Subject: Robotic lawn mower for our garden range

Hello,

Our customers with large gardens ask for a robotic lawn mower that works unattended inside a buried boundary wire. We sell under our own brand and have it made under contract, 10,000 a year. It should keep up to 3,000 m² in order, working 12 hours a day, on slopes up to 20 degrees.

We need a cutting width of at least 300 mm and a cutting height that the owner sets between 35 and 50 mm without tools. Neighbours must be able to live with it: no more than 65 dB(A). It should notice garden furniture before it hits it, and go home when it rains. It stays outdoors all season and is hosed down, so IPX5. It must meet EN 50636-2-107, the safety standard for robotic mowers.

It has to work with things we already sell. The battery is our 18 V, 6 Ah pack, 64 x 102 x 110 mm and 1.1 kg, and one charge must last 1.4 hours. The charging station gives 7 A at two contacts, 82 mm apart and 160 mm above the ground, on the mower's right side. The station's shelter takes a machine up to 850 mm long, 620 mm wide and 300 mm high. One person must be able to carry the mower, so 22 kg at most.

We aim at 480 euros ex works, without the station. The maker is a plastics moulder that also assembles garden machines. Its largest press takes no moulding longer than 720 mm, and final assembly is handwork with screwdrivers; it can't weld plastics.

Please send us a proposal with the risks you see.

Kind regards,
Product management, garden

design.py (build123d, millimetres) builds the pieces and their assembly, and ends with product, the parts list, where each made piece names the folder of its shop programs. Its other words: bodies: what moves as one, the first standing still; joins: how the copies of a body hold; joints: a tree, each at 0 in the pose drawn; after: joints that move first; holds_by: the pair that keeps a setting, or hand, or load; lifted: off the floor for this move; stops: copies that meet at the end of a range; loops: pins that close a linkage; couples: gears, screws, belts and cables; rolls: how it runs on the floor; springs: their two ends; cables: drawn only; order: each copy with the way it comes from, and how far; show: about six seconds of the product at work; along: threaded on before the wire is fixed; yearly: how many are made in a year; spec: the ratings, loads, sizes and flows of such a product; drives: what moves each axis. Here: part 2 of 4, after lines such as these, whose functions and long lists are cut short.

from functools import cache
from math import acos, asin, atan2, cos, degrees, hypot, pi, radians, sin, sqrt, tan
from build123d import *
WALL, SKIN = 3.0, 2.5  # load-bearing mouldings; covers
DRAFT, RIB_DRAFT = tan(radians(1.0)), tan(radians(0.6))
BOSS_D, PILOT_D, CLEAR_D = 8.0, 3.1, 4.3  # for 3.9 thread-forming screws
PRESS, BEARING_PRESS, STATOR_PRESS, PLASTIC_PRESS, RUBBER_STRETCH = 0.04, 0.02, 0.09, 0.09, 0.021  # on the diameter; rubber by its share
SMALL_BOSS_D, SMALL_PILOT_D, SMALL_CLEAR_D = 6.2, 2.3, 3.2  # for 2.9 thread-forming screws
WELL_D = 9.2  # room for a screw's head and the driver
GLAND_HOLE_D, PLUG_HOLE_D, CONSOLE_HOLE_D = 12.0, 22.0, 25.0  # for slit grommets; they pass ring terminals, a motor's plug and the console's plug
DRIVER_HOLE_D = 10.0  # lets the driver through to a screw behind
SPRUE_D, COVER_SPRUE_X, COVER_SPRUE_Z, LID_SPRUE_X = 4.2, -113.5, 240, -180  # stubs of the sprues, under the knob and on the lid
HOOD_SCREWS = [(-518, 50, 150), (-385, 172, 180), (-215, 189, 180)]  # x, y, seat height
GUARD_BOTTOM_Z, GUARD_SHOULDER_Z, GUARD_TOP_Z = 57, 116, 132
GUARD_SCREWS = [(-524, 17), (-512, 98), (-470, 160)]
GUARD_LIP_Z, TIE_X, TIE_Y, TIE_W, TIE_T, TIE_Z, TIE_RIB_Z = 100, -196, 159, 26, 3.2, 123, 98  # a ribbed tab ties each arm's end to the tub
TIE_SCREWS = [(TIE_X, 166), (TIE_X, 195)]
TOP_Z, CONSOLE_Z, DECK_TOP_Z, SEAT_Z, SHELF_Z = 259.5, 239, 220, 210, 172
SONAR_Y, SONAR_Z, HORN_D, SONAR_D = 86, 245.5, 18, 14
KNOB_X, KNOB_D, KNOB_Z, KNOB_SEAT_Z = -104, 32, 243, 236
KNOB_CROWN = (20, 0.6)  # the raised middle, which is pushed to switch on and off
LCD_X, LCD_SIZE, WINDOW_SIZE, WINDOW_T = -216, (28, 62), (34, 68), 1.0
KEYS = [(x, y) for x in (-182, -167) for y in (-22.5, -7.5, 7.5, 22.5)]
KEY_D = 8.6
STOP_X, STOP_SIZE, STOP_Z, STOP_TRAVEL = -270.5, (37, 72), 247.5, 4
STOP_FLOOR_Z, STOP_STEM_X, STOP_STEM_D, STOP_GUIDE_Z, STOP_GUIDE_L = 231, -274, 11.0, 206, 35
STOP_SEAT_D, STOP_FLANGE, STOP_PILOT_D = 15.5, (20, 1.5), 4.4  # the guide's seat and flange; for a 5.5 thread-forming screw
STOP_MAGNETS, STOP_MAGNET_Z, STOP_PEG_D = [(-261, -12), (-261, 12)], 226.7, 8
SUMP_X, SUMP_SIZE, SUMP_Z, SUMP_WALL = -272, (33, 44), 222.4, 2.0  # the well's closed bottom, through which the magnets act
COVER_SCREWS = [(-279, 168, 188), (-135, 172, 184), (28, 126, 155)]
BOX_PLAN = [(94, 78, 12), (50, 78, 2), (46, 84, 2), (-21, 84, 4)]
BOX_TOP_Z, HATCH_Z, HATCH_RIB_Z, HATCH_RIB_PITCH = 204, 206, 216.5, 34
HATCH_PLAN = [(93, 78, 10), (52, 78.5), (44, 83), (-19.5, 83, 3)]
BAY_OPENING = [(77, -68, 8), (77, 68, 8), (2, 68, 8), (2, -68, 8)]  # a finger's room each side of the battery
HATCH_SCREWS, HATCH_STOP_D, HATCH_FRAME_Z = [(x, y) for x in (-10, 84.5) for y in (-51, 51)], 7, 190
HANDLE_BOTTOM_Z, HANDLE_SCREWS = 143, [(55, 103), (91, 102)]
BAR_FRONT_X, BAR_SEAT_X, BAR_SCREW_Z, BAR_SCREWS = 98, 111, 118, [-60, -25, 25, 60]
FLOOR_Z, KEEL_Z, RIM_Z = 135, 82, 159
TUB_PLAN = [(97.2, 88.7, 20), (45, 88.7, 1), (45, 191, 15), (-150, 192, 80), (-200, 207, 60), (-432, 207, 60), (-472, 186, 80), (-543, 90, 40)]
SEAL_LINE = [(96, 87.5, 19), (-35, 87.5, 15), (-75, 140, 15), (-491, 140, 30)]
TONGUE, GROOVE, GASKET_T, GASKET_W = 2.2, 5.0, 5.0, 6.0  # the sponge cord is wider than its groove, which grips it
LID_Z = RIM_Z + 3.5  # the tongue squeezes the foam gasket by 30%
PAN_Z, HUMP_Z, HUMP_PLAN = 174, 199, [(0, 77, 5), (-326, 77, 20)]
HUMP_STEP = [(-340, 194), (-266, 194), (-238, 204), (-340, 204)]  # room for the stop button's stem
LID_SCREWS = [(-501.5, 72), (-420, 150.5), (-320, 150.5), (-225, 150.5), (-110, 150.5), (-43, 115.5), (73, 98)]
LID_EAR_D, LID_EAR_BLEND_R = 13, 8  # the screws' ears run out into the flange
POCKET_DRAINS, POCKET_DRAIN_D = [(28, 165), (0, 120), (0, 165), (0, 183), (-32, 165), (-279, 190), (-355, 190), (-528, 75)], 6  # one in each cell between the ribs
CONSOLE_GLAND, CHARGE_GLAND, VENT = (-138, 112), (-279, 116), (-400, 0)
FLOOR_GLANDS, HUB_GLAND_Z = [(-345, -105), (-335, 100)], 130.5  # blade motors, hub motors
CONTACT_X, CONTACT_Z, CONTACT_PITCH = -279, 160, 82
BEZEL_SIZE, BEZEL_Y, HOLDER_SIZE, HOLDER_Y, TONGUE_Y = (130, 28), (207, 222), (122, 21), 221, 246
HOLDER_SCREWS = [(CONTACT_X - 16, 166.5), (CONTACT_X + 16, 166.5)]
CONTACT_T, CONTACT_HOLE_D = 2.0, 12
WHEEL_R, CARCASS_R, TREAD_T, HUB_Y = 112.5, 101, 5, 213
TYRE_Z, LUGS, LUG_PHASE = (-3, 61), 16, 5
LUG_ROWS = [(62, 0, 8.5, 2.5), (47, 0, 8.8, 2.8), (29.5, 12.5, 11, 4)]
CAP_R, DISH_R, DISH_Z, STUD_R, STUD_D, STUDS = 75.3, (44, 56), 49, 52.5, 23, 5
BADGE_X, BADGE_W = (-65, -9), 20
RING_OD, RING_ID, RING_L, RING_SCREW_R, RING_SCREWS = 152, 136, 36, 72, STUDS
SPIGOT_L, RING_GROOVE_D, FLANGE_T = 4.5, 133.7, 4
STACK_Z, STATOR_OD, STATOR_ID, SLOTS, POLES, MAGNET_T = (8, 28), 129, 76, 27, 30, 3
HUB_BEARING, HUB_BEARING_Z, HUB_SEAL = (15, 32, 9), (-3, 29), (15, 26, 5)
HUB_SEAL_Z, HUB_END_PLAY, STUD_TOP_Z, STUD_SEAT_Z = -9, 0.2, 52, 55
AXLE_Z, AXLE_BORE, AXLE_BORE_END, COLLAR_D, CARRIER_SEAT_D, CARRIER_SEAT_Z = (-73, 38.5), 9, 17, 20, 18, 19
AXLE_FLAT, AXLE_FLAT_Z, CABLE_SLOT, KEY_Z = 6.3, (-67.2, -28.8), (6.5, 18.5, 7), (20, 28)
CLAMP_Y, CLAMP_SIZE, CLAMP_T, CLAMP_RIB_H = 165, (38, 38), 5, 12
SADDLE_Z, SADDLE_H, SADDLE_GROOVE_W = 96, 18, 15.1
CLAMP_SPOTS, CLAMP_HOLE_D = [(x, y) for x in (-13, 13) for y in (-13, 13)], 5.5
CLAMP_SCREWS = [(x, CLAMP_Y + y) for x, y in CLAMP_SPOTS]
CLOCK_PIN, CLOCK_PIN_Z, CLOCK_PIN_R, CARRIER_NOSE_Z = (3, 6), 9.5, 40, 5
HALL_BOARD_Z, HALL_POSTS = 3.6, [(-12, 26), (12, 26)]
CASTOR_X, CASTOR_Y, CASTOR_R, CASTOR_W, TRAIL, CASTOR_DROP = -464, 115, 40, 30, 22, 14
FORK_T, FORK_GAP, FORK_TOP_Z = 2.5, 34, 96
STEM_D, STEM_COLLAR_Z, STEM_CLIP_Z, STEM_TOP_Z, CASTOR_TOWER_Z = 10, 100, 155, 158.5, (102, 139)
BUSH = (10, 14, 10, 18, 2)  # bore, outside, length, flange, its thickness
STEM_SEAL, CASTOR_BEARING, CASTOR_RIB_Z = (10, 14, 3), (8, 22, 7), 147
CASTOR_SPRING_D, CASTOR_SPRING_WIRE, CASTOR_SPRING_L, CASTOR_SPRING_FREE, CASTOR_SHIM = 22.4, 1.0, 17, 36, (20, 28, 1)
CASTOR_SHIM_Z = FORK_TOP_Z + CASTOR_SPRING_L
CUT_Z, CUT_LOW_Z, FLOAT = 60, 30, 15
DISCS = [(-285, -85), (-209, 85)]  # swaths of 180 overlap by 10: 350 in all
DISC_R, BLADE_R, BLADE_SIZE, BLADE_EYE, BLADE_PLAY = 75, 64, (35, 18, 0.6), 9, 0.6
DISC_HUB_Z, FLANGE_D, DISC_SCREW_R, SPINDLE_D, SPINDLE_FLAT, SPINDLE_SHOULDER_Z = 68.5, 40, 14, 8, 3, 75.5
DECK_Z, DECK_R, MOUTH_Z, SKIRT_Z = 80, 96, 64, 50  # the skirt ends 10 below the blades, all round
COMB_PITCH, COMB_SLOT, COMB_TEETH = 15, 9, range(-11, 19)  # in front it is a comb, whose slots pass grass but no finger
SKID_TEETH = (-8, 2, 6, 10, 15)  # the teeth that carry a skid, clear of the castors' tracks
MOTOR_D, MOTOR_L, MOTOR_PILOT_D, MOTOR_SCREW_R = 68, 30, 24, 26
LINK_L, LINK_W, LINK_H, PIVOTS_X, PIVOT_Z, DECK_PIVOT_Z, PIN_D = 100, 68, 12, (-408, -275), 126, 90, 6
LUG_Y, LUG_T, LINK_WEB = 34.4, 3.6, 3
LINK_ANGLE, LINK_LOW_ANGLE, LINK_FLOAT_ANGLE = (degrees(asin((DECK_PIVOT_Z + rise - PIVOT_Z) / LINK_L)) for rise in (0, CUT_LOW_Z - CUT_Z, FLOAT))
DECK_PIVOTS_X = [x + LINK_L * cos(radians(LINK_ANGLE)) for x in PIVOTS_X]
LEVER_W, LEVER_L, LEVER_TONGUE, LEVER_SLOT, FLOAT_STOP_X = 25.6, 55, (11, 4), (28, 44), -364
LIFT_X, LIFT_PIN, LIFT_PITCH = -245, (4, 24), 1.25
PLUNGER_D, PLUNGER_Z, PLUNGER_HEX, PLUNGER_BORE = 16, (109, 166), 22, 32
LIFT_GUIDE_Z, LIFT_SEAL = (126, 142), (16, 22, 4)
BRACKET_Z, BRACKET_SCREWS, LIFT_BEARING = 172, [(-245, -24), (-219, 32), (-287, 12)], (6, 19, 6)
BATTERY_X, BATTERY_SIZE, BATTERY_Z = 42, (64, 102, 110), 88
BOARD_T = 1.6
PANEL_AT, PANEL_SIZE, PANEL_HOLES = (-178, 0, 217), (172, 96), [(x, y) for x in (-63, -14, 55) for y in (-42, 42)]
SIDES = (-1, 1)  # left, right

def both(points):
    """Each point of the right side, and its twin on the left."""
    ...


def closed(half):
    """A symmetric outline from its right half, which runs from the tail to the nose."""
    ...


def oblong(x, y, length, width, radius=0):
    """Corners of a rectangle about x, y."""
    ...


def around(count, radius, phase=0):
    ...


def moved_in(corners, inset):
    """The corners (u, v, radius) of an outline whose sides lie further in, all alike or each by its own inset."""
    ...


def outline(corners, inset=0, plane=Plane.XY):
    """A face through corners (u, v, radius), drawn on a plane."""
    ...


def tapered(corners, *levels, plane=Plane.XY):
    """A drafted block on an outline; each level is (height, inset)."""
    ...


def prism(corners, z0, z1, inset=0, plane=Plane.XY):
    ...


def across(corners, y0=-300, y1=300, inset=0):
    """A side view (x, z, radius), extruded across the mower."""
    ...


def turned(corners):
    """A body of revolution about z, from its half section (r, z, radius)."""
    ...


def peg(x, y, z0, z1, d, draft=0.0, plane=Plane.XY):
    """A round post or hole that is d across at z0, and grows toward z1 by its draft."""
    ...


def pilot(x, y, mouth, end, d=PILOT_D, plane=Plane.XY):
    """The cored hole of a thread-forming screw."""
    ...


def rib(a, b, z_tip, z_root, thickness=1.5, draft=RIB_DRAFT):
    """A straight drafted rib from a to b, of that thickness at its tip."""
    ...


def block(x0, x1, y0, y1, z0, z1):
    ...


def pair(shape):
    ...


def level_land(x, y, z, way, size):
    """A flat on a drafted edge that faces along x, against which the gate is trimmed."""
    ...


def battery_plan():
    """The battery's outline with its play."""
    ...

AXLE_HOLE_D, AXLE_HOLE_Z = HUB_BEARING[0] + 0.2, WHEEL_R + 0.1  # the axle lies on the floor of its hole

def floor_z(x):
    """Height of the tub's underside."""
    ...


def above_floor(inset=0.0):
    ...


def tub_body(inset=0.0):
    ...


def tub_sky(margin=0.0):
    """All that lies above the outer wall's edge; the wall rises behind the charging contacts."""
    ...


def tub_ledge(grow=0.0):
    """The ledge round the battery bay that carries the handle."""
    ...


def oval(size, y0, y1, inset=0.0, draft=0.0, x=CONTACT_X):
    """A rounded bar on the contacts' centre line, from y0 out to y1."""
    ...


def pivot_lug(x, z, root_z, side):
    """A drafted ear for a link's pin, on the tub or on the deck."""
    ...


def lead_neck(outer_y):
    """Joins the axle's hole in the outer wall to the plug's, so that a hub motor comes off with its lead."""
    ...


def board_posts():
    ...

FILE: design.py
def make_tub():
    inside, seal, low = above_floor(1.0), closed(SEAL_LINE), 70
    spread = TONGUE / 2 + RIB_DRAFT * (RIM_Z - low)
    wall_y = BEZEL_Y[0] - WALL - 1
    with BuildPart() as tub:
        add(tub_body())
        add([tub_body(WALL), tub_sky()], mode=Mode.SUBTRACT)
        # The inner wall, whose tongue meets the gasket, keeps the electronics dry
        dry_room = tapered(seal, (low, spread), (RIM_Z, TONGUE / 2))
        wall = tapered(seal, (low, -spread), (RIM_Z, -TONGUE / 2)) - dry_room
        add([wall & (tub_body(0.5) + block(40, 130, -120, 120, 141, 170)), tub_ledge() - tub_body(1.0)])
        # Posts, hollow from below where they are tall: (x, y, top, outside, pilot, depth)
        posts = [(x, y, LID_Z, BOSS_D, PILOT_D, 14) for x, y in both(LID_SCREWS[:-1])]
        posts += [(x, y, BRACKET_Z, BOSS_D, PILOT_D, 14) for x, y in BRACKET_SCREWS]
        posts += [(x, y, z, SMALL_BOSS_D, SMALL_PILOT_D, 9.5) for x, y, z in board_posts()]
        posts += [(x, y, SADDLE_Z, 12, 6, 11) for x, y in both(CLAMP_SCREWS)]
        solids, hollows = [], []
        for x, y, top, d, hole, depth in posts:
            foot = top - depth - 2
            if foot - floor_z(x) > 12:
                solids.append(peg(x, y, top, low, d, 1.3 * DRAFT))
                hollows += [peg(x, y, top, top - depth, hole, -RIB_DRAFT * (hole < 6)), peg(x, y, foot, low, max(d - 4, 3.6), 1.3 * DRAFT)]
            else:
                solids.append(peg(x, y, top, low, d, RIB_DRAFT))
                hollows.append(peg(x, y, top, floor_z(x) + 2, hole, -RIB_DRAFT * (hole < 6)))
        # Wells for the screws that come from below into the hood and the upper cover; a lip centres each boss
        for x, y, top in both(HOOD_SCREWS + COVER_SCREWS):
            solids.append(peg(x, y, top + 1.5, low, WELL_D + 4.4, RIB_DRAFT))
            hollows += [peg(x, y, top - WALL, low, WELL_D, RIB_DRAFT), peg(x, y, top - WALL, top, CLEAR_D), peg(x, y, top, top + 2, BOSS_D + 0.3, 0.3)]
        # Ribs from wall to wall under the axles' saddles, and the cradle of the battery
        solids += [rib((x, side * SEAL_LINE[0][1]), (x, side * 190), SADDLE_Z - 0.5, low, 2.2) for x, _ in CLAMP_SPOTS[::2] for side in SIDES]
        solids += [rib((CLAMP_SPOTS[0][0], y), (CLAMP_SPOTS[-1][0], y), SADDLE_Z - 0.5, low, 2.2) for _, y in both(CLAMP_SCREWS[:2])]
        solids.append(tapered(battery_plan(), (low, -2.4), (104, -2)) - tapered(battery_plan(), (low, 0.4), (104, 0)))
        solids += [rib((BATTERY_X - 33, y), (BATTERY_X + 33, y), BATTERY_Z, low, 2) for y in (-35, 0, 35)]
        # Ribs across the floor
        solids += [rib((x, -140), (x, 140), FLOOR_Z + 7.5, low, 1.4) for x in (-360, -310)]
        solids += [rib((x, side * 140), (x, side * 204), FLOOR_Z + 7.5, low, 1.4) for x in (-420, -320, -225) for side in SIDES]
        # A ring over each castor's tower, and ribs from it to the walls, take a knock on the castor
        for x, y in both([(CASTOR_X, CASTOR_Y)]):
            solids += [peg(x, y, CASTOR_RIB_Z, low, BUSH[3] + 5.5, RIB_DRAFT), rib((SEAL_LINE[-1][0], y), (-430, y), CASTOR_RIB_Z, low, 1.8)]
            hollows.append(peg(x, y, CASTOR_TOWER_Z[1], CASTOR_RIB_Z, BUSH[3] + 1.4, DRAFT))
        solids += [rib((x, -140), (x, 140), CASTOR_RIB_Z, low, 1.8) for x in (CASTOR_X, -430)]
        add([solid & tub_body(1.0) for solid in solids])
        # Bosses of the guard; castor towers; the plunger's guide; ears of the links
        for x, y in both(GUARD_SCREWS):
            add([peg(x, y, GUARD_TOP_Z, FLOOR_Z + 1, BOSS_D + 1, DRAFT), peg(x, y, FLOOR_Z + 11, FLOOR_Z + 1, BOSS_D, DRAFT)])
            hollows.append(pilot(x, y, GUARD_TOP_Z, FLOOR_Z + 9))
        for x, y in both(TIE_SCREWS):
            add(peg(x, y, TIE_Z, FLOOR_Z + 0.5, BOSS_D + 0.5, DRAFT))
            hollows.append(pilot(x, y, TIE_Z, FLOOR_Z - 1.5))
        (foot, head), seal_z = CASTOR_TOWER_Z, CASTOR_TOWER_Z[0] + BUSH[2] + STEM_SEAL[2]
        for x, y in both([(CASTOR_X, CASTOR_Y)]):
            add([peg(x, y, foot, FLOOR_Z + 1, 19, RIB_DRAFT), peg(x, y, head, FLOOR_Z + 1, 19, DRAFT)])
            add([tapered(oblong(0, 0, CASTOR_SHIM[1], 2), (CASTOR_SHIM_Z + CASTOR_SHIM[2], 0), (FLOOR_Z + 1, [-5, -0.3, -5, -0.3]), plane=Plane((x, y, 0), x_dir=(1, k, 0), z_dir=(0, 0, 1)))
                 for k in SIDES])
            hollows += [peg(x, y, foot, seal_z, BUSH[1] - PLASTIC_PRESS), peg(x, y, head, head - BUSH[2], BUSH[1] - PLASTIC_PRESS), peg(x, y, seal_z, head, 12, RIB_DRAFT)]
        (foot, head), seal_z = LIFT_GUIDE_Z, LIFT_GUIDE_Z[1] - LIFT_SEAL[2]
        add([peg(LIFT_X, 0, foot, FLOOR_Z + 1, PLUNGER_D + 6, DRAFT), peg(LIFT_X, 0, head, FLOOR_Z + 1, LIFT_SEAL[1] + 4.6, DRAFT)])
        hollows += [peg(LIFT_X, 0, foot, head, PLUNGER_D + 0.3, RIB_DRAFT), peg(LIFT_X, 0, seal_z, head, LIFT_SEAL[1])]
        add([pivot_lug(x, PIVOT_Z, FLOOR_Z + 1, side) for x in PIVOTS_X for side in SIDES])
        stop_z = PIVOT_Z + (FLOAT_STOP_X - 1 - PIVOTS_X[0]) * tan(radians(LINK_FLOAT_ANGLE)) + LINK_H / 2 / cos(radians(LINK_FLOAT_ANGLE))
        add(rib((FLOAT_STOP_X, -LINK_W / 2), (FLOAT_STOP_X, LINK_W / 2), stop_z, FLOOR_Z + 1, 2))  # ends the deck's float
        hollows += [peg(x, PIVOT_Z, -50, 50, PIN_D + 0.1, plane=Plane.XZ) for x in PIVOTS_X]
        # On the ledge: the lid's last bosses and the handle's holes; behind the bay, bosses of the rear bar
        for x, y in both(LID_SCREWS[-1:]):
            add(peg(x, y, LID_Z, HANDLE_BOTTOM_Z - 1, BOSS_D, RIB_DRAFT))
            hollows.append(pilot(x, y, LID_Z, HANDLE_BOTTOM_Z))
        add([across([(x - 0.9, 105), (x + 0.9, 105), (x + 1.3, 141), (x - 1.3, 141)]) & prism([(85.2 * side, 105), (109 * side, 141), (85.2 * side, 141)], 40, 100, plane=Plane.YZ)
             for x in (62, 84.5) for side in SIDES])
        hollows += [peg(x, y, 135, 150, CLEAR_D) for x, y in both(HANDLE_SCREWS)]
        add([peg(y, BAR_SCREW_Z, BAR_SEAT_X, TUB_PLAN[0][0] - 2, BOSS_D, DRAFT, Plane.YZ) for y in BAR_SCREWS])
        hollows += [pilot(y, BAR_SCREW_Z, BAR_SEAT_X, BAR_FRONT_X - 1, plane=Plane.YZ) for y in BAR_SCREWS]
        # Bezel of the charging contacts
        add(oval(BEZEL_SIZE, wall_y + 2, BEZEL_Y[1], 0.2, DRAFT))
        hollows.append(oval(HOLDER_SIZE, BEZEL_Y[0], BEZEL_Y[1] + 1, -0.3, -DRAFT))
        hollows += [peg(x, z, -wall_y + 1, -BEZEL_Y[0] - 1, SMALL_CLEAR_D, plane=Plane.XZ) for x, z in HOLDER_SCREWS]
        hollows += [peg(CONTACT_X + side * CONTACT_PITCH / 2, CONTACT_Z, -wall_y + 1, -BEZEL_Y[0] - 1, CONTACT_HOLE_D, plane=Plane.XZ) for side in SIDES]
        # Ways for the axles and the leads; drains of the wet side pockets
        hollows += pair(peg(0, AXLE_HOLE_Z, -140, -200, AXLE_HOLE_D, plane=Plane.XZ)) + pair(peg(0, HUB_GLAND_Z, -80, -200, PLUG_HOLE_D, plane=Plane.XZ)) + pair(lead_neck(200))
        hollows += [peg(x, y, low, 145, PLUG_HOLE_D) for x, y in FLOOR_GLANDS]
        hollows += [peg(x, y, low, floor_z(x) + 5, POCKET_DRAIN_D) for x, y in both(POCKET_DRAINS)]
        add(hollows, mode=Mode.SUBTRACT)
    return tub.part


@cache
def lid_body(inset=0.0):
    """What rises from the lid's flange: the shallow pan, the hump over lift and board, and the battery box."""
    base = LID_Z + 1 - 2 * inset
    pan = closed([(-10, 87.5), *SEAL_LINE[1:]])
    with BuildPart() as body:
        add(tapered(pan, (base, 5 + inset - 0.2 * inset), (PAN_Z - inset, 7 + inset)))
        add(tapered(closed(HUMP_PLAN), (base, inset), (HUMP_Z - inset, 3 + inset)) - across(HUMP_STEP, inset=-inset))
        add(tapered(closed(BOX_PLAN), (base, inset), (BOX_TOP_Z - inset, 1 + inset)))
    return body.part


def make_lid():
    seal, top, lip_z = closed(SEAL_LINE), LID_Z + SKIN, LID_Z - 6
    edge = GROOVE / 2 + 2
    with BuildPart() as lid:
        with BuildSketch(Plane.XY.offset(LID_Z)):
            add(outline(seal, -edge))
            with Locations(*both(LID_SCREWS)):
                Circle(LID_EAR_D / 2)
            offset(amount=LID_EAR_BLEND_R)
            offset(amount=-LID_EAR_BLEND_R)
        extrude(amount=SKIN, dir=(0, 0, 1))
        add([lid_body(), peg(LID_SPRUE_X, 0, HATCH_Z, HUMP_Z - 1, SPRUE_D, 2 * DRAFT)])
        add(lid_body(SKIN), mode=Mode.SUBTRACT)
        # Two lips make the gasket's groove
        add(tapered(seal, (lip_z, -edge + 0.3), (LID_Z, -edge)) - tapered(seal, (lip_z, edge - 0.3), (LID_Z, edge)))
        add(tapered(seal, (lip_z, -GROOVE / 2 - 0.3), (LID_Z, -GROOVE / 2)) - tapered(seal, (lip_z, GROOVE / 2 + 0.3), (LID_Z, GROOVE / 2)), mode=Mode.SUBTRACT)
        # The hatch's screws go into blind bosses, whose tops are its stops
        add([peg(x, y, z, BOX_TOP_Z - 1, d, DRAFT) for x, y in HATCH_SCREWS for z, d in ((HATCH_Z - 14, BOSS_D), (HATCH_Z, HATCH_STOP_D))])
        add([pilot(x, y, HATCH_Z, HATCH_Z - 12) for x, y in HATCH_SCREWS], mode=Mode.SUBTRACT)
        add(prism(BAY_OPENING, BOX_TOP_Z - 3, BOX_TOP_Z + 1), mode=Mode.SUBTRACT)
        add([*[peg(x, y, LID_Z, top, CLEAR_D) for x, y in both(LID_SCREWS)], *[peg(x, y, LID_Z, PAN_Z, GLAND_HOLE_D) for x, y in (CHARGE_GLAND, VENT)],
             peg(*CONSOLE_GLAND, LID_Z, PAN_Z, CONSOLE_HOLE_D)], mode=Mode.SUBTRACT)
    return lid.part


def make_lid_gasket():
    with BuildPart() as gasket:
        extrude(outline(closed(SEAL_LINE), -GASKET_W / 2), amount=GASKET_T, dir=(0, 0, 1))
        extrude(outline(closed(SEAL_LINE), GASKET_W / 2), amount=GASKET_T, dir=(0, 0, 1), mode=Mode.SUBTRACT)
    return gasket.part


HATCH_GASKET_T = 3.0  # foam, squeezed to 2 when the hatch meets the lid's four stops


def make_hatch_gasket():
    with BuildPart() as gasket:
        with BuildSketch():
            add(outline(closed(HATCH_PLAN), 0.8))
            add(outline(BAY_OPENING), mode=Mode.SUBTRACT)
            with Locations(*HATCH_SCREWS):
                Circle(HATCH_STOP_D / 2 + 0.2, mode=Mode.SUBTRACT)
        extrude(amount=HATCH_GASKET_T)
    return gasket.part


# The strip's outline: a tag for the lead's M3 ring terminal, the shank in the holder, the head that meets the station
CONTACT_HALF = [(5, 192), (5, 208), (10.5, 208), (10.5, TONGUE_Y), (12, TONGUE_Y), (12, TONGUE_Y + 3.5, 1.5)]
CONTACT_OUTLINE = [*CONTACT_HALF, *[(-p[0], *p[1:]) for p in reversed(CONTACT_HALF)]]
TAG_Y = 197
CONTACT_HOLES = [(TAG_Y, SMALL_CLEAR_D), (232, 5)]  # y and diameter; the holder's plastic keys into the second


def make_contact():
    with BuildPart() as contact:
        extrude(outline(CONTACT_OUTLINE), amount=CONTACT_T, dir=(0, 0, 1))
        for y, d in CONTACT_HOLES:
            with Locations((0, y, CONTACT_T)):
                Hole(d / 2)
    return contact.part


CONTACT_PLACES = [Location((CONTACT_X + side * CONTACT_PITCH / 2, 0, CONTACT_Z - CONTACT_T / 2)) for side in SIDES]


def make_contact_holder():
    """Moulded over the two contacts."""
    back = BEZEL_Y[0]
    with BuildPart() as holder:
        add(oval(HOLDER_SIZE, back, HOLDER_Y, 0, DRAFT))
        for side in SIDES:
            x = CONTACT_X + side * CONTACT_PITCH / 2
            add([oval((38, 19), HOLDER_Y, HOLDER_Y + 3, 0, 0.7, x), oval((28, 8), HOLDER_Y, TONGUE_Y, 0, 2 * DRAFT, x)])
        add(oval(HOLDER_SIZE, back, HOLDER_Y - 2, 2, DRAFT), mode=Mode.SUBTRACT)
        add([oval((34.5, 15.5), HOLDER_Y - 2, HOLDER_Y + 1, 0, 0.5, CONTACT_X + side * CONTACT_PITCH / 2) for side in SIDES], mode=Mode.SUBTRACT)
        add([peg(x, z, -back, -HOLDER_Y + 1, SMALL_BOSS_D, DRAFT, Plane.XZ) for x, z in HOLDER_SCREWS])
        add([pilot(x, z, -back, -HOLDER_Y + 2, SMALL_PILOT_D, Plane.XZ) for x, z in HOLDER_SCREWS], mode=Mode.SUBTRACT)
        add([place * make_contact() for place in CONTACT_PLACES], mode=Mode.SUBTRACT)
    return holder.part


# ======================================================================== Controls

def stop_cap(inset=0.0):
    plan = oblong(STOP_X, 0, *STOP_SIZE, 6)
    return tapered(plan, (STOP_FLOOR_Z + STOP_TRAVEL - inset, inset), (STOP_Z - inset, inset + 0.7))


def make_stop_button():
    with BuildPart() as button:
        add(stop_cap())
        fillet(button.edges().group_by(Axis.Z)[-1], 2.5)
        add(stop_cap(2.0), mode=Mode.SUBTRACT)
        # The stem, and two pegs whose magnets come from 7.4 to 3.4 over their Hall switches: 22 and 100 mT
        add([peg(STOP_STEM_X, 0, STOP_GUIDE_Z, STOP_Z - 1, STOP_STEM_D, RIB_DRAFT), *[peg(x, y, STOP_MAGNET_Z, STOP_Z - 1, STOP_PEG_D, RIB_DRAFT) for x, y in STOP_MAGNETS]])
        add(pilot(STOP_STEM_X, 0, STOP_GUIDE_Z, STOP_Z - 2, STOP_PILOT_D), mode=Mode.SUBTRACT)
        for x, y in STOP_MAGNETS:
            add([peg(x, y, STOP_MAGNET_Z, STOP_MAGNET_Z + MAGNET[1], MAGNET[0] + 0.1), peg(x, y, STOP_Z - 2, STOP_MAGNET_Z, 4.6, DRAFT)], mode=Mode.SUBTRACT)
    return button.part


def make_stop_guide():
    """Pressed into the well's seat. Its mouth stands 18 above the drains, under the cap, and its flange carries the spring."""
    foot, top, (flange_d, flange_t) = STOP_GUIDE_Z, STOP_GUIDE_Z + STOP_GUIDE_L, STOP_FLANGE
    r, seat_z, flange_z = (STOP_SEAT_D + PLASTIC_PRESS) / 2, SUMP_Z - SUMP_WALL + 1, STOP_FLOOR_Z + flange_t
    with BuildPart() as guide:
        add(turned([(0, foot), (r - 0.55, foot), (r - 0.35, seat_z - 1), (r - RIB_DRAFT * (STOP_FLOOR_Z - seat_z), seat_z), (r, STOP_FLOOR_Z),
                    (flange_d / 2, STOP_FLOOR_Z), (flange_d / 2 - 0.05, flange_z), (r + 0.2, flange_z), (r, top), (0, top)]))
        add([peg(0, 0, foot, top, STOP_STEM_D + 0.35, RIB_DRAFT), peg(0, 0, top - 1, top, STOP_STEM_D + 0.7, 0.6)], mode=Mode.SUBTRACT)
    return guide.part


KNOB_H, KNOB_HUB_L, ENCODER_SHAFT_D = 5.8, 7.5, 6  # the skirt leaves 1.2 for the push switch's 0.5


def d_bore(d, flat, z0, z1):
    """A shaft or its hole, with one flat toward +x."""
    return peg(0, 0, z0, z1, d) & block(-d, flat, -d, d, min(z0, z1), max(z0, z1))


def make_knob():
    """Its top face is z = 0; the encoder's split, knurled shaft bites into its bore."""
    with BuildPart() as knob:
        add(turned([(0, 0), (KNOB_D / 2 - 3, 0, 2), (KNOB_D / 2 - 0.3, -2.5, 1.5), (KNOB_D / 2, -KNOB_H), (KNOB_D / 2 - 2, -KNOB_H),
                    (KNOB_D / 2 - 2.2, -3.4), (KNOB_D / 2 - 3.8, -2), (4.9, -2), (4.7, -KNOB_HUB_L), (0, -KNOB_HUB_L)]))
        add(peg(0, 0, 0, KNOB_CROWN[1], KNOB_CROWN[0], -1))
        add(peg(0, 0, -KNOB_HUB_L, -2, ENCODER_SHAFT_D - PLASTIC_PRESS), mode=Mode.SUBTRACT)
    return knob.part


def make_window():
    with BuildPart() as window:
        with BuildSketch():
            RectangleRounded(*WINDOW_SIZE, 2)
        extrude(amount=WINDOW_T)
    return window.part


KEYPAD_PLAN, SWITCH_H, BEAD_H, BEAD_SQUEEZE = oblong(-174.5, 0, 32, 66, 3), 2.5, 2.0, 0.5
MAT_Z = CONSOLE_Z - SKIN - BEAD_H + BEAD_SQUEEZE


def make_keypad():
    """A silicone mat on a skirt; the board presses its bead against the console, and each key stands over its switch."""
    board_z = PANEL_AT[2] + BOARD_T
    with BuildPart() as keypad:
        add(tapered(KEYPAD_PLAN, (board_z, 0.3), (MAT_Z, 0), (MAT_Z + BEAD_H, 0.5)))
        add([tapered(KEYPAD_PLAN, (board_z, 1.8), (MAT_Z - 1.2, 2.1)), tapered(KEYPAD_PLAN, (MAT_Z, 2.1), (MAT_Z + BEAD_H, 1.6))], mode=Mode.SUBTRACT)
        add([peg(x, y, CONSOLE_Z + 0.3, MAT_Z, KEY_D - 0.2, 2 * DRAFT) for x, y in KEYS])
        add([peg(x, y, board_z + SWITCH_H + 0.4, MAT_Z - 1, 3.6, 2 * DRAFT) for x, y in KEYS])
    return keypad.part


SONAR_Z0, SONAR_L = -4, 9  # the transducer's face, behind the tower's


def make_horn():
    """Holds a transducer softly in the tower's face, z = 0, and shapes its beam; a barb catches behind the wall."""
    r, bore = HORN_D / 2, SONAR_D / 2 * (1 - RUBBER_STRETCH)
    with BuildPart() as horn:
        add(turned([(r - 0.8, 1), (r + 1.4, 0.8), (r + 1.5, 0), (r + 0.04, 0), (r + 0.04, -SKIN - 0.1), (r + 0.7, -SKIN - 0.1), (r - 0.3, SONAR_Z0 - 7),
                    (bore, SONAR_Z0 - 7), (bore, SONAR_Z0), (bore - 1.2, SONAR_Z0)]))
    return horn.part


# ======================================================================== Drive wheels

def lug(rows):
    sections = [outline([(CARCASS_R - 12, -root - 4), (WHEEL_R + 1, -tip + 0.5), (WHEEL_R + 1, tip - 0.5), (CARCASS_R - 12, root + 4)],
                        plane=Plane.XY.offset(z).rotated((0, 0, angle))) for z, angle, root, tip in rows]
    with BuildPart() as body:
        loft(sections, ruled=True)
    return body.part


RIM_R, RIM_TOP_Z = CARCASS_R - TREAD_T, TYRE_Z[1] - TREAD_T
TYRE_BORE_R = RIM_R * (1 - RUBBER_STRETCH)  # the tyre is stretched over its rim
TYRE_KEYS, TYRE_KEY_W, TYRE_KEY_Z = 6, 6, 20


def rim_r(z):
    """The drafted seat between tyre and rim."""
    return RIM_R - RIB_DRAFT * (z - TYRE_Z[0])


def tyre_keys(grow=0.0):
    key = tapered(oblong(RIM_R - 1, 0, 5, TYRE_KEY_W), (TYRE_KEY_Z - grow, -grow), (RIM_TOP_Z + 1, -grow - 0.5))
    return [key.rotate(Axis.Z, 360 / TYRE_KEYS * (k + 0.25)) for k in range(TYRE_KEYS)]


@cache
def make_left_tyre():
    z0, z1 = TYRE_Z
    outer_row = LUG_ROWS
    inner_row = [(z0 + z1 - z, angle + 180 / LUGS, root, tip) for z, angle, root, tip in LUG_ROWS]
    envelope = turned([(CARCASS_R - 2, z0 + 3), (RIM_R + 1, z0 + 1.5), (WHEEL_R, z0 + 8), (WHEEL_R, z1 - 6), (RIM_R - 3, z1 - 1), (CARCASS_R - 2, z1 - 9)])
    lugs = [lug(row) & envelope for row in (outer_row, inner_row)]
    with BuildPart() as tyre:
        add(turned([(CAP_R + 0.2, z1), (CARCASS_R, z1, 10), (CARCASS_R, z0, 3.5), (TYRE_BORE_R, z0), (TYRE_BORE_R + rim_r(RIM_TOP_Z) - RIM_R, RIM_TOP_Z, 4),
                    (CAP_R - 5, RIM_TOP_Z), (CAP_R - 5, z1 - SKIN), (CAP_R + 0.2, z1 - SKIN)]))
        add([one.rotate(Axis.Z, LUG_PHASE + 360 / LUGS * k) for one in lugs for k in range(LUGS)])
        add([key & peg(0, 0, 0, RIM_TOP_Z + 1, 2 * RIM_R + 1) for key in tyre_keys()])
    return tyre.part


def make_right_tyre():
    with BuildPart() as tyre:
        add(make_left_tyre())
        mirror(about=Plane.YZ, mode=Mode.REPLACE)
    return tyre.part


RIM_WEB_Z = RING_L + FLANGE_T
RING_SCREW_SPOTS = around(RING_SCREWS, RING_SCREW_R, 180 / STUDS)  # one between each two bosses, so the rim seats in all five positions
STUD_SPOTS = around(STUDS, STUD_R)
STUD_BOSS_D = 10.5


def make_rim():
    """A ribbed drum between rotor and tyre, driven by the five bosses of the outer hub cover."""
    z0, drum, web = TYRE_Z[0] - 1, RING_OD / 2 + 0.2, RIM_WEB_Z
    with BuildPart() as rim:
        add(turned([(drum + 0.5, z0), (RIM_R, z0), (RIM_R, TYRE_Z[0]), (rim_r(RIM_TOP_Z - 4), RIM_TOP_Z - 4), (rim_r(RIM_TOP_Z) - 2, RIM_TOP_Z - 4), (RIM_R - 3.2, z0 + SKIN),
                    (drum + 3, z0 + SKIN), (drum + 2.3, RIM_TOP_Z), (drum + 0.2, RIM_TOP_Z), (drum, web + WALL), (40, web + WALL), (40, web), (drum, web)]))
        add([rib(a, b, RIM_TOP_Z - 4, z0 + 1, 1.2) for a, b in zip(around(12, drum + 2), around(12, RIM_R - 2.2))])
        add(tyre_keys(0.1), mode=Mode.SUBTRACT)
        add([peg(x, y, web, web + WALL, STUD_BOSS_D + 0.8) for x, y in STUD_SPOTS], mode=Mode.SUBTRACT)
        add([peg(x, y, web, web + WALL, 8.2) for x, y in RING_SCREW_SPOTS], mode=Mode.SUBTRACT)
    return rim.part

@cache
def cap_body(inset=0.0):
    """The wheel cover's dish, its five round pads and the badge, all as one solid from behind."""
    face, low = TYRE_Z[1], RIM_WEB_Z - inset
    dish = [(0, low), (CAP_R + 5, low), (CAP_R + 5, face), (DISH_R[1], face, 4), (DISH_R[0], DISH_Z, 4), (0, DISH_Z)]
    badge = oblong(sum(BADGE_X) / 2, 0, BADGE_X[1] - BADGE_X[0], BADGE_W, 3)
    with BuildPart() as body:
        add(turned(moved_in(dish, [0, 0, inset, inset, inset, 0])))
        add([peg(x, y, face + 0.8 - inset, RIM_WEB_Z, STUD_D - 2 * inset, 2 * DRAFT) for x, y in STUD_SPOTS])
        add(tapered(badge, (RIM_WEB_Z, inset - 1), (face + 0.8 - inset, inset)))
    return body.part


def make_wheel_cover():
    face, web_z = TYRE_Z[1], RIM_WEB_Z + WALL
    with BuildPart() as cap:
        add(cap_body() - cap_body(SKIN))
        add(peg(0, 0, 30, 70, 2 * CAP_R), mode=Mode.INTERSECT)
        # Each screw sits in a well; a sleeve goes on round the motor's boss and presses on the rim
        add([peg(x, y, web_z, face - 1, 14.4, RIB_DRAFT) for x, y in STUD_SPOTS])
        add([peg(x, y, STUD_TOP_Z, web_z, STUD_BOSS_D + 0.3, 2 * DRAFT) for x, y in STUD_SPOTS], mode=Mode.SUBTRACT)
        add([peg(x, y, STUD_SEAT_Z, face + 1, 10, DRAFT) for x, y in STUD_SPOTS], mode=Mode.SUBTRACT)
        add([peg(x, y, STUD_TOP_Z, STUD_SEAT_Z, 5.5) for x, y in STUD_SPOTS], mode=Mode.SUBTRACT)
    return cap.part


# ---- The hub motor's own parts

RING_TAP_DEPTH, RING_DRILL_DEPTH, STUD_TAP_DEPTH, STUD_DRILL_DEPTH = 8, 10.5, 10.4, 12
CHAMFER = 0.5


def tapped(x, y, z, way, d, pitch, thread, depth):
    """A blind tapped hole that opens at z and runs up (1) or down (-1), with its tap drill's hole beyond."""
    core = (d - pitch) / 2
    section = [(0, 0), (d / 2, 0), (d / 2, thread), (core, thread), (core, depth), (0, depth + 0.6 * core)]
    return Pos(x, y, z) * turned([(r, way * h) for r, h in section])


def make_rotor_ring():
    outside, inside = RING_OD / 2, RING_ID / 2
    with BuildPart() as rotor:
        add(turned([(inside + CHAMFER, 0), (outside, 0), (outside, RING_L), (inside + CHAMFER, RING_L), (inside, RING_L - 2 * CHAMFER), (inside, 2 * CHAMFER)]))
        add([tapped(x, y, z, way, 4, 0.7, RING_TAP_DEPTH, RING_DRILL_DEPTH) for x, y in RING_SCREW_SPOTS for z, way in ((0, 1), (RING_L, -1))], mode=Mode.SUBTRACT)
    return rotor.part


SPIGOT_R, O_RING_Z, O_RING_W = RING_ID / 2 - 0.03, 1.3, 2.0
WEB_Z, BEARING_BOSS_R, SPIGOT_IN_R = -1, 19.5, 64.4


def cover_edge(stock=0.0):
    """Half section of a hub cover's flange and spigot, from the back to the web; the flange's face is z = 0."""
    if stock:
        rim = [(RING_OD / 2 - 0.1, -FLANGE_T), (RING_OD / 2, -FLANGE_T + 2), (RING_OD / 2, stock), (SPIGOT_R + stock + 0.2, stock), (SPIGOT_R + stock, SPIGOT_L + stock), (SPIGOT_IN_R + 0.33, SPIGOT_L + stock)]
    else:
        rim = [(RING_OD / 2 - 0.1, -FLANGE_T), (RING_OD / 2, -FLANGE_T + 2), (RING_OD / 2, 0), (SPIGOT_R, 0), (SPIGOT_R, O_RING_Z), (RING_GROOVE_D / 2, O_RING_Z),
               (RING_GROOVE_D / 2, O_RING_Z + O_RING_W), (SPIGOT_R, O_RING_Z + O_RING_W), (SPIGOT_R, SPIGOT_L - CHAMFER), (SPIGOT_R - CHAMFER, SPIGOT_L), (SPIGOT_IN_R + 0.3, SPIGOT_L)]
    return [*rim, (SPIGOT_IN_R, WEB_Z, 1)]


def bearing_seat(mouth, floor, stock=0.0):
    """Half section of the boss and its N7 bore for a 6002, from the web to the bore's shoulder."""
    r = (HUB_BEARING[1] - BEARING_PRESS) / 2
    boss = [(BEARING_BOSS_R + 0.3, WEB_Z, 1), (BEARING_BOSS_R, mouth)]
    return boss + ([(r - stock, mouth), (r - stock - 0.5, floor + stock)] if stock else [(r + CHAMFER, mouth), (r, mouth - CHAMFER), (r, floor)])


def gate_land(radius, width, z0, z1):
    """A flat on a casting's rim, against which the gate is trimmed."""
    return block(radius - 1, radius, -width / 2, width / 2, z0, z1)


def make_inner_hub_cover(stock=0.0):
    """With stock: the casting, before it is turned and drilled."""
    floor, seal = HUB_BEARING_Z[0], HUB_SEAL[1] / 2
    bore = [(seal - stock, floor + stock), (seal - stock - 0.35, HUB_SEAL_Z)] if stock else [(seal, floor), (seal, HUB_SEAL_Z)]
    with BuildPart() as cover:
        add(turned([*cover_edge(stock), *bearing_seat(floor + HUB_BEARING[2], floor, stock), *bore, (seal + 4, HUB_SEAL_Z), (seal + 5.5, -FLANGE_T, 1)]))
        add(gate_land(RING_OD / 2 + 0.05, 9.6, -FLANGE_T, stock))
        if not stock:
            add([peg(x, y, -FLANGE_T, 0, 4.5) for x, y in RING_SCREW_SPOTS], mode=Mode.SUBTRACT)
    return cover.part


def make_outer_hub_cover(stock=0.0):
    """Lies the other way up on the ring's outer face. With stock: the casting."""
    floor, top = RING_L - HUB_BEARING_Z[1] - HUB_BEARING[2], RING_L - STUD_TOP_Z
    studs = [(x, -y) for x, y in STUD_SPOTS]
    with BuildPart() as cover:
        add(turned([*cover_edge(stock), *bearing_seat(floor + HUB_BEARING[2], floor, stock), (13 + 0.05 * stock, floor + stock), (12.8, floor - 1.5), (0, floor - 1.5),
                    (0, floor - 4.5), (16, floor - 4.5, 1), (18.5, -FLANGE_T, 1)]))
        add(gate_land(RING_OD / 2 + 0.05, 9.6, -FLANGE_T, stock))
        add([peg(x, y, top, -FLANGE_T + 1, STUD_BOSS_D - 0.3, 1.5 * DRAFT) for x, y in studs])
        if stock:
            add([peg(x, y, top + 9, top, 2.8, 3 * DRAFT) for x, y in studs], mode=Mode.SUBTRACT)
        else:
            add([tapped(x, y, top, 1, 5, 0.8, STUD_TAP_DEPTH, STUD_DRILL_DEPTH) for x, y in studs], mode=Mode.SUBTRACT)
            add([peg(x, y, -FLANGE_T, 0, 4.5) for x, y in RING_SCREW_SPOTS], mode=Mode.SUBTRACT)
    return cover.part


KEY_W, KEY_FLOOR = 4, 6.6  # DIN 6885 key, 4 x 4 x 8
AXLE_R, AXLE_SEAT_R = (HUB_BEARING[0] - 0.01) / 2, (CARRIER_SEAT_D + PRESS) / 2  # g6: the bearings' inner rings stand still, and slide on
AXLE_COLLAR_Z, AXLE_SHOULDER_Z = HUB_BEARING_Z[0] + HUB_BEARING[2], HUB_BEARING_Z[1] - HUB_END_PLAY  # so that the covers can't preload the bearings
AXLE_SECTION = [(AXLE_R - 0.8, AXLE_Z[0]), (AXLE_R, AXLE_Z[0] + 1.5), (AXLE_R, AXLE_COLLAR_Z), (COLLAR_D / 2, AXLE_COLLAR_Z), (COLLAR_D / 2, CARRIER_SEAT_Z),
                (AXLE_SEAT_R, CARRIER_SEAT_Z), (AXLE_SEAT_R, AXLE_SHOULDER_Z - CHAMFER), (AXLE_SEAT_R - 0.3, AXLE_SHOULDER_Z), (AXLE_R, AXLE_SHOULDER_Z),
                (AXLE_R, AXLE_Z[1] - CHAMFER), (AXLE_R - CHAMFER, AXLE_Z[1])]


def make_axle():
    bore = AXLE_BORE / 2
    with BuildPart() as axle:
        add(turned([*AXLE_SECTION, (0, AXLE_Z[1]), (0, AXLE_BORE_END + bore * tan(radians(20))), (bore, AXLE_BORE_END), (bore, AXLE_Z[0])]))
        add(block(-10, 10, AXLE_FLAT, 10, *AXLE_FLAT_Z), mode=Mode.SUBTRACT)
        # The slot where the lead comes out, and the stator's keyway
        for (z0, z1, width), floor in ((CABLE_SLOT, 2), ((*KEY_Z, KEY_W), KEY_FLOOR)):
            with BuildSketch(Plane.XZ.offset(-floor)):
                with Locations((0, (z0 + z1) / 2)):
                    SlotOverall(z1 - z0, width, rotation=90)
            extrude(amount=-10, mode=Mode.SUBTRACT)
    return axle.part


LINER_H, LINER_WALL, LINER_LIP, LINER_SQUEEZE = 6.4, 1.0, 1.5, 0.15


def make_slot_liner():
    """Keeps the lead off the edges of the axle's slot; its lip, on z = 0, lies on the collar."""
    length, width = CABLE_SLOT[1] - CABLE_SLOT[0], CABLE_SLOT[2]
    with BuildPart() as liner:
        with BuildSketch():
            SlotOverall(length + 2 * LINER_SQUEEZE, width + 2 * LINER_SQUEEZE)
        extrude(amount=-LINER_H)
        with BuildSketch():
            RectangleRounded(length + 2 * LINER_SQUEEZE + 0.2, width + 2 * LINER_LIP, 2)
        extrude(amount=LINER_LIP)
        with BuildSketch():
            SlotOverall(length - 2 * LINER_WALL, width - 2 * LINER_WALL)
        extrude(amount=LINER_H, both=True, mode=Mode.SUBTRACT)
    return liner.part


CARRIER_R, CARRIER_WEB_Z, CARRIER_HUB_Z = (STATOR_ID + STATOR_PRESS) / 2, (22.5, 25.5), (CARRIER_SEAT_Z, 28.5)
CARRIER_LIP_R, KEYWAY_TO = CARRIER_R + 2, KEY_FLOOR + KEY_W + 0.2
CARRIER_SEAT = [(CARRIER_R - CHAMFER, CARRIER_NOSE_Z), (CARRIER_R, CLOCK_PIN_Z), (CARRIER_R, STACK_Z[1])]  # the pin finds its notch before the press begins


def make_stator_carrier(stock=0.0):
    """With stock: the casting, before it is turned, broached and drilled."""
    (w0, w1), (h0, h1), (z0, z1), bore = CARRIER_WEB_Z, CARRIER_HUB_Z, (CARRIER_NOSE_Z, STACK_Z[1]), CARRIER_SEAT_D / 2
    if stock:
        seat = [(CARRIER_R + stock, z0), (CARRIER_R + stock + 0.4, z1 - stock), (CARRIER_LIP_R, z1 - stock)]
        hub = [(bore - stock - 0.45, h1), (bore - stock, h0)]
    else:
        seat = [*CARRIER_SEAT, (CARRIER_LIP_R, z1)]
        hub = [(bore, h1), (bore, h0 + CHAMFER), (bore + CHAMFER, h0)]
    with BuildPart() as carrier:
        add(turned([(CARRIER_R - 2.6, z0), *seat, (CARRIER_LIP_R - 0.1, z1 + 5), (CARRIER_R - 2.6, z1 + 5), (CARRIER_R - 3.2, w1, 1), (14.3, w1, 1), (14, h1), *hub,
                    (14, h0), (14.3, w0, 1), (CARRIER_R - 3.3, w0, 1)]))
        add(gate_land(CARRIER_LIP_R + 0.05, 4.8, z1 - stock, z1 + 4))
        add([peg(x, y, HALL_BOARD_Z, w0 + 1, 5.6, 1.5 * DRAFT) for x, y in HALL_POSTS])
        if not stock:
            add([block(-KEY_W / 2, KEY_W / 2, 0, KEYWAY_TO, h0, h1), peg(0, CLOCK_PIN_Z, CLOCK_PIN_R, CLOCK_PIN_R - 8, CLOCK_PIN[0], plane=Plane.XZ)], mode=Mode.SUBTRACT)
            add([tapped(x, y, HALL_BOARD_Z, 1, 3, 0.5, 6.5, 8) for x, y in HALL_POSTS], mode=Mode.SUBTRACT)
    return carrier.part


def make_axle_clamp():
    """Its underside, z = 0, bears on the axle's flat. Four screws at 2 kN hold 32 N m there before it lifts; the motor gives 10."""
    reach = CLAMP_SIZE[0] / 2 - 2
    with BuildPart() as clamp:
        add(tapered(oblong(0, 0, *CLAMP_SIZE, 5), (0, 0), (CLAMP_T, 0.3)))
        add([rib((-reach, y), (reach, y), CLAMP_T + CLAMP_RIB_H, CLAMP_T - 1, 3.6, 2 * DRAFT) for y in (-4.5, 4.5)])
        fillet([edge for wire in clamp.faces().filter_by_position(Axis.Z, CLAMP_T, CLAMP_T).sort_by(SortBy.AREA)[-1].inner_wires() for edge in wire.edges()], 0.8)
        add([peg(x, y, 0, CLAMP_T, CLAMP_HOLE_D, 4 * DRAFT) for x, y in CLAMP_SPOTS], mode=Mode.SUBTRACT)
    return clamp.part


SADDLE_HALF = [(CLAMP_SIZE[0] / 2, 0, 1.5), (CLAMP_SIZE[0] / 2, SADDLE_H, 1.5), (SADDLE_GROOVE_W / 2, SADDLE_H, 0.8), (SADDLE_GROOVE_W / 2, WHEEL_R - AXLE_R - SADDLE_Z, 7.5)]
SADDLE_SECTION = [*SADDLE_HALF, *[(-p[0], *p[1:]) for p in reversed(SADDLE_HALF)]]


def make_axle_saddle():
    """An extruded bed for the axle. It stands on the tub's inserts, z = 0, so the clamp's screws squeeze metal only."""
    with BuildPart() as saddle:
        extrude(outline(SADDLE_SECTION, plane=Plane.XZ), amount=CLAMP_SIZE[1] / 2, both=True)
        with Locations(*[(x, y, SADDLE_H) for x, y in CLAMP_SPOTS]):
            Hole(CLAMP_HOLE_D / 2)
    return saddle.part


# ======================================================================== Castors

FORK_BEND_R, FORK_CROWN, FORK_EYE_R, FORK_HOLE_D = 2.5, 14, 11, 8.2
FORK_KNEE_Z = FORK_TOP_Z - FORK_T - FORK_BEND_R - 4
FORK_LEG = [(-FORK_CROWN, FORK_KNEE_Z), (TRAIL - 7, CASTOR_R - FORK_EYE_R, 9), (TRAIL + 13, CASTOR_R - FORK_EYE_R, 9), (TRAIL + 10, CASTOR_R + 14, 10), (FORK_CROWN, FORK_KNEE_Z)]


def make_castor_fork():
    inside, outside = FORK_GAP / 2, FORK_GAP / 2 + FORK_T
    channel = [(-outside, 20), (-outside, FORK_TOP_Z, FORK_BEND_R + FORK_T), (outside, FORK_TOP_Z, FORK_BEND_R + FORK_T), (outside, 20),
               (inside, 20), (inside, FORK_TOP_Z - FORK_T, FORK_BEND_R), (-inside, FORK_TOP_Z - FORK_T, FORK_BEND_R), (-inside, 20)]
    with BuildPart() as fork:
        add(prism(channel, -30, 50, plane=Plane.YZ))
        add(across([*FORK_LEG, (FORK_CROWN, 100), (-FORK_CROWN, 100)], -30, 30), mode=Mode.INTERSECT)
        add([peg(0, 0, 90, 100, FORK_HOLE_D), peg(TRAIL, CASTOR_R, -30, 30, FORK_HOLE_D, plane=Plane.XZ)], mode=Mode.SUBTRACT)
    return fork.part


STEM_R, STEM_END_Z, STEM_COLLAR_D, STEM_GROOVE = STEM_D / 2 - 0.03, 82.5, BUSH[3], (8, 1.05)
STEM_RELIEF = (6.2, 2.0)
MAGNET = (6, 3)


def make_castor_stem():
    (groove_d, groove_w), (relief_d, relief_w) = STEM_GROOVE, STEM_RELIEF
    with BuildPart() as stem:
        add(turned([(0, STEM_END_Z), (3.2, STEM_END_Z), (4, STEM_END_Z + 0.8), (4, FORK_TOP_Z - relief_w), (relief_d / 2, FORK_TOP_Z - relief_w), (relief_d / 2, FORK_TOP_Z),
                    (STEM_COLLAR_D / 2, FORK_TOP_Z), (STEM_COLLAR_D / 2, STEM_COLLAR_Z), (STEM_R, STEM_COLLAR_Z), (STEM_R, STEM_CLIP_Z), (groove_d / 2, STEM_CLIP_Z),
                    (groove_d / 2, STEM_CLIP_Z + groove_w), (STEM_R, STEM_CLIP_Z + groove_w), (STEM_R, STEM_TOP_Z - CHAMFER), (STEM_R - CHAMFER, STEM_TOP_Z), (0, STEM_TOP_Z)]))
        add(peg(0, 0, STEM_TOP_Z - 2, STEM_TOP_Z, MAGNET[0] + 0.05), mode=Mode.SUBTRACT)
    return stem.part


CASTOR_SEAT_R, CASTOR_SEAT_Z = (CASTOR_BEARING[1] - PLASTIC_PRESS) / 2, CASTOR_W / 2 - CASTOR_BEARING[2]


def make_castor_wheel(stock=0.0):
    """With stock: the moulding, before its two bearing seats are bored."""
    half, seat, floor = CASTOR_W / 2, CASTOR_SEAT_R, CASTOR_SEAT_Z
    bore = [(seat - stock - 0.15, floor), (seat - stock, half)] if stock else [(seat, floor), (seat, half - CHAMFER), (seat + CHAMFER, half)]
    side = [(9.5, 0), (9.6, floor), *bore, (seat + 2.3, half),
            (seat + 2.5, 1.5, 1), (CASTOR_R - 3.8, 1.5, 1), (CASTOR_R - 3.6, half - 1), (CASTOR_R - 1.8, half - 1, 1), (CASTOR_R, 5, 30)]
    with BuildPart() as wheel:
        add(turned([*side, (CASTOR_R + 0.1, 0), *[(p[0], -p[1], *p[2:]) for p in reversed(side[1:])]]))
        add([rib(a, b, way * (half - 3), 0, 1.6) for a, b in zip(around(6, seat + 1.5), around(6, CASTOR_R - 3)) for way in SIDES])
    return wheel.part


# ======================================================================== Cutting deck

def deck_plan(inset=0.0):
    (x0, y0), (x1, y1) = DISCS
    with BuildSketch() as plan:
        with Locations(((x0 + x1) / 2, (y0 + y1) / 2)):
            SlotCenterToCenter(hypot(x1 - x0, y1 - y0), 2 * (DECK_R - inset), rotation=degrees(atan2(y1 - y0, x1 - x0)))
    return plan.sketch


def deck_body(inset=0.0):
    return deck_band((MOUTH_Z, inset), (DECK_Z - inset, inset + 1.5 - 0.1 * inset))


MOTOR_SCREW_SPOTS = around(4, MOTOR_SCREW_R, 45)
DECK_GATE, DECK_GATE_SIZE = (DISCS[1][0] + DECK_R + 0.05, DISCS[1][1], MOUTH_Z), (8, 2.2)


def on_comb(tooth):
    """A plane on the skirt's face, its x looking out; teeth count from the straight's left end."""
    (first, second), run = (Vector(*disc) for disc in DISCS), tooth * COMB_PITCH
    span = second - first
    straight = min(max(run, 0), span.length)
    out = span.normalized().rotate(Axis.Z, 90 - degrees((run - straight) / DECK_R))
    return Plane(first + span.normalized() * straight + out * DECK_R, x_dir=out, z_dir=(0, 0, 1))


def deck_band(*levels):
    """The deck's outline as a solid; each level is (height, inset)."""
    with BuildPart() as band:
        loft([Pos(0, 0, z) * deck_plan(inset) for z, inset in levels], ruled=True)
    return band.part


def skirt():
    """The wall round the blades, with the comb's slots."""
    lean = DRAFT * (MOUTH_Z - SKIRT_Z)
    wall = deck_band((SKIRT_Z, lean), (MOUTH_Z, 0)) - deck_band((SKIRT_Z, WALL - lean), (MOUTH_Z, WALL))
    return wall - [tapered(oblong(0, 0, 4 * WALL, COMB_SLOT), (SKIRT_Z, 0), (MOUTH_Z, lean), plane=on_comb(tooth + 0.5)) for tooth in COMB_TEETH[:-1]]


def skid(tooth):
    """A runner that meets a bump before the comb does, and lifts the deck over it."""
    (x, y, _), height = on_comb(tooth).from_local_coords((-0.5, 0, 0)), MOUTH_Z - SKIRT_Z
    side_view = [(x - 27, MOUTH_Z), (x - 7, SKIRT_Z, 6), (x + 12, SKIRT_Z), (x + 12, MOUTH_Z + 12), (x - 4, MOUTH_Z + 12), (x - 26.5, MOUTH_Z + 3)]
    plate = tapered(oblong(x, y, 70, 2.6), (SKIRT_Z, 0), (MOUTH_Z, -DRAFT * height), (MOUTH_Z + height, 0))
    return (plate & across(side_view)) - deck_band((SKIRT_Z - 1, 0.8), (MOUTH_Z, 1), (DECK_Z, 2.5))


def make_deck():
    under, rib_z, (front, rear) = DECK_Z - WALL, DECK_Z + 4, DECK_PIVOTS_X
    with BuildPart() as deck:
        add(deck_body())
        fillet(deck.edges().group_by(Axis.Z)[-1], 3)
        add(deck_body(WALL), mode=Mode.SUBTRACT)
        add(skirt())
        add([level_land(*DECK_GATE, 1, DECK_GATE_SIZE), *[skid(tooth) for tooth in SKID_TEETH]])
        add([peg(x, y, under, DECK_Z, DRIVER_HOLE_D) for x, y in ((COVER_SCREWS[0][0], -COVER_SCREWS[0][1]), TIE_SCREWS[0])], mode=Mode.SUBTRACT)
        for x, y in DISCS:
            # A collar round the motor with ribs from it; below, a lip that keeps grass off the spindle
            add(peg(x, y, rib_z + 1, under + 1, MOTOR_D + 5, DRAFT) - peg(x, y, under + 1, rib_z + 1, MOTOR_D + 1, DRAFT))
            add([rib((x + a[0], y + a[1]), (x + b[0], y + b[1]), rib_z, under + 1, 1.8) for a, b in zip(around(8, MOTOR_D / 2 + 1.5, 20), around(8, DECK_R - 8, 20))])
            add(peg(x, y, 70, under + 1, 67, DRAFT) - peg(x, y, under + 1, 70, 63, DRAFT))
            add([peg(x, y, under, DECK_Z, MOTOR_PILOT_D + 0.2), *[peg(x + a, y + b, under, DECK_Z, 4.5) for a, b in MOTOR_SCREW_SPOTS]], mode=Mode.SUBTRACT)
        # The links' lane between two rails, with their ears
        rail_y = LUG_Y + LUG_T / 2 + 0.4
        add(block(-400, -100, -rail_y, rail_y, DECK_Z, rib_z + 1), mode=Mode.SUBTRACT)
        add([*[pivot_lug(x, DECK_PIVOT_Z, under + 1, side) for x in DECK_PIVOTS_X for side in SIDES], *pair(rib((front, rail_y), (rear, rail_y), rib_z + 4, under + 1, 2.2))])
        add([peg(x, DECK_PIVOT_Z, -45, 45, PIN_D + 0.1, plane=Plane.XZ) for x in DECK_PIVOTS_X], mode=Mode.SUBTRACT)
    return deck.part


EYE_D, EYE_BORE = LINK_H + 1, PIN_D + 0.25


def make_link():
    """From its pin in the tub, at the origin, along x to its pin in the deck; forked round the lift lever."""
    half, fork = LINK_W / 2, LEVER_W / 2 + 0.3
    with BuildPart() as link:
        add([peg(x, 0, -half, half, EYE_D, plane=Plane.XZ) for x in (0, LINK_L)])
        add(block(0, LINK_L, -half + 2, half - 2, -LINK_WEB / 2, LINK_WEB / 2))
        add([rib((0, side * y), (LINK_L, side * y), way * LINK_H / 2, 0, 2.6) for y in (fork + 2, half - 2) for side in SIDES for way in SIDES])
        add([rib((LINK_L - 3, -half + 2), (LINK_L - 3, half - 2), way * (LINK_H / 2 - 0.5), 0, 6) for way in SIDES])
        add([tapered(oblong(0, 0, 2 * LEVER_L + 4, 2 * fork), (0, 0), (way * EYE_D, -DRAFT * EYE_D)) for way in SIDES], mode=Mode.SUBTRACT)
        add([peg(x, 0, -half, half, EYE_BORE, plane=Plane.XZ) for x in (0, LINK_L)], mode=Mode.SUBTRACT)
    return link.part


def make_lift_lever():
    """Lies as the rear link does. The plunger's pin runs in its slots, and its tongue carries the link's web."""
    half, (reach, thickness), (start, end) = LEVER_W / 2, LEVER_TONGUE, LEVER_SLOT
    frame = oblong(LEVER_L / 2, 0, LEVER_L, LEVER_W - 0.6, 4)
    with BuildPart() as lever:
        add([tapered(frame, (0, 0), (way * LINK_H / 2, 0.1)) - tapered(frame, (0, 3.1), (way * LINK_H / 2, 3)) for way in SIDES])
        add(peg(0, 0, -half, half, EYE_D, plane=Plane.XZ))
        add(tapered(oblong(LEVER_L + reach / 2 - 1, 0, reach + 2, 16), (-LINK_WEB / 2, 0), (-LINK_WEB / 2 - thickness, 0.1)))
        with BuildSketch(Plane.XZ):
            Circle(EYE_BORE / 2)
            with Locations(((start + end) / 2, 0)):
                SlotOverall(end - start, LIFT_PIN[0] + 0.2)
        extrude(amount=half, both=True, mode=Mode.SUBTRACT)
    return lever.part


PIN_GRIP = 2 * (LUG_Y + LUG_T + 0.8)
PIN_HEAD, PIN_GROOVE, PIN_L = (10, 2.5), (5, 0.75), PIN_GRIP + 3.5


def make_link_pin():
    """Its head stands on z = 0; a DIN 6799 clip keeps it."""
    r, (head_d, head_h), (groove_d, groove_w) = PIN_D / 2, PIN_HEAD, PIN_GROOVE
    with BuildPart() as pin:
        add(turned([(0, head_h), (head_d / 2, head_h, 0.5), (head_d / 2, 0), (r, 0), (r, -PIN_GRIP), (groove_d / 2, -PIN_GRIP), (groove_d / 2, -PIN_GRIP - groove_w),
                    (r, -PIN_GRIP - groove_w), (r, -PIN_L + CHAMFER), (r - CHAMFER, -PIN_L), (0, -PIN_L)]))
    return pin.part


DISC_UNDER_Z = CUT_Z + BLADE_SIZE[2] + BLADE_PLAY
DISC_SCREW_SPOTS, BLADE_ANGLES, FLANGE_PILOT_D = around(3, DISC_SCREW_R, 60), (0, 120, 240), 16


def make_disc():
    z, hub = DISC_UNDER_Z, DISC_HUB_Z
    with BuildPart() as disc:
        add(turned([(FLANGE_PILOT_D / 2 + 0.1, hub), (24.5, hub), (35, hub - 1.7), (35.3, 73), (37, 73), (37.3, hub - 2), (54, z + SKIN), (DISC_R, z + SKIN), (DISC_R, z), (53.6, z),
                    (24, hub - SKIN), (FLANGE_PILOT_D / 2 + 0.1, hub - SKIN)]))
        add([peg(x, y, z + 9.5, z + 1, 10, DRAFT) for x, y in around(3, BLADE_R)])
        add([peg(x, y, z, z + 7.5, 5) for x, y in around(3, BLADE_R)], mode=Mode.SUBTRACT)
        add([peg(x, y, hub - SKIN, hub, 4.5) for x, y in DISC_SCREW_SPOTS], mode=Mode.SUBTRACT)
    return disc.part


FLANGE_Z = (DISC_HUB_Z - 2, DISC_HUB_Z + 5.5)


FLANGE_BORE = (SPINDLE_D + 0.05, SPINDLE_FLAT + 0.03)
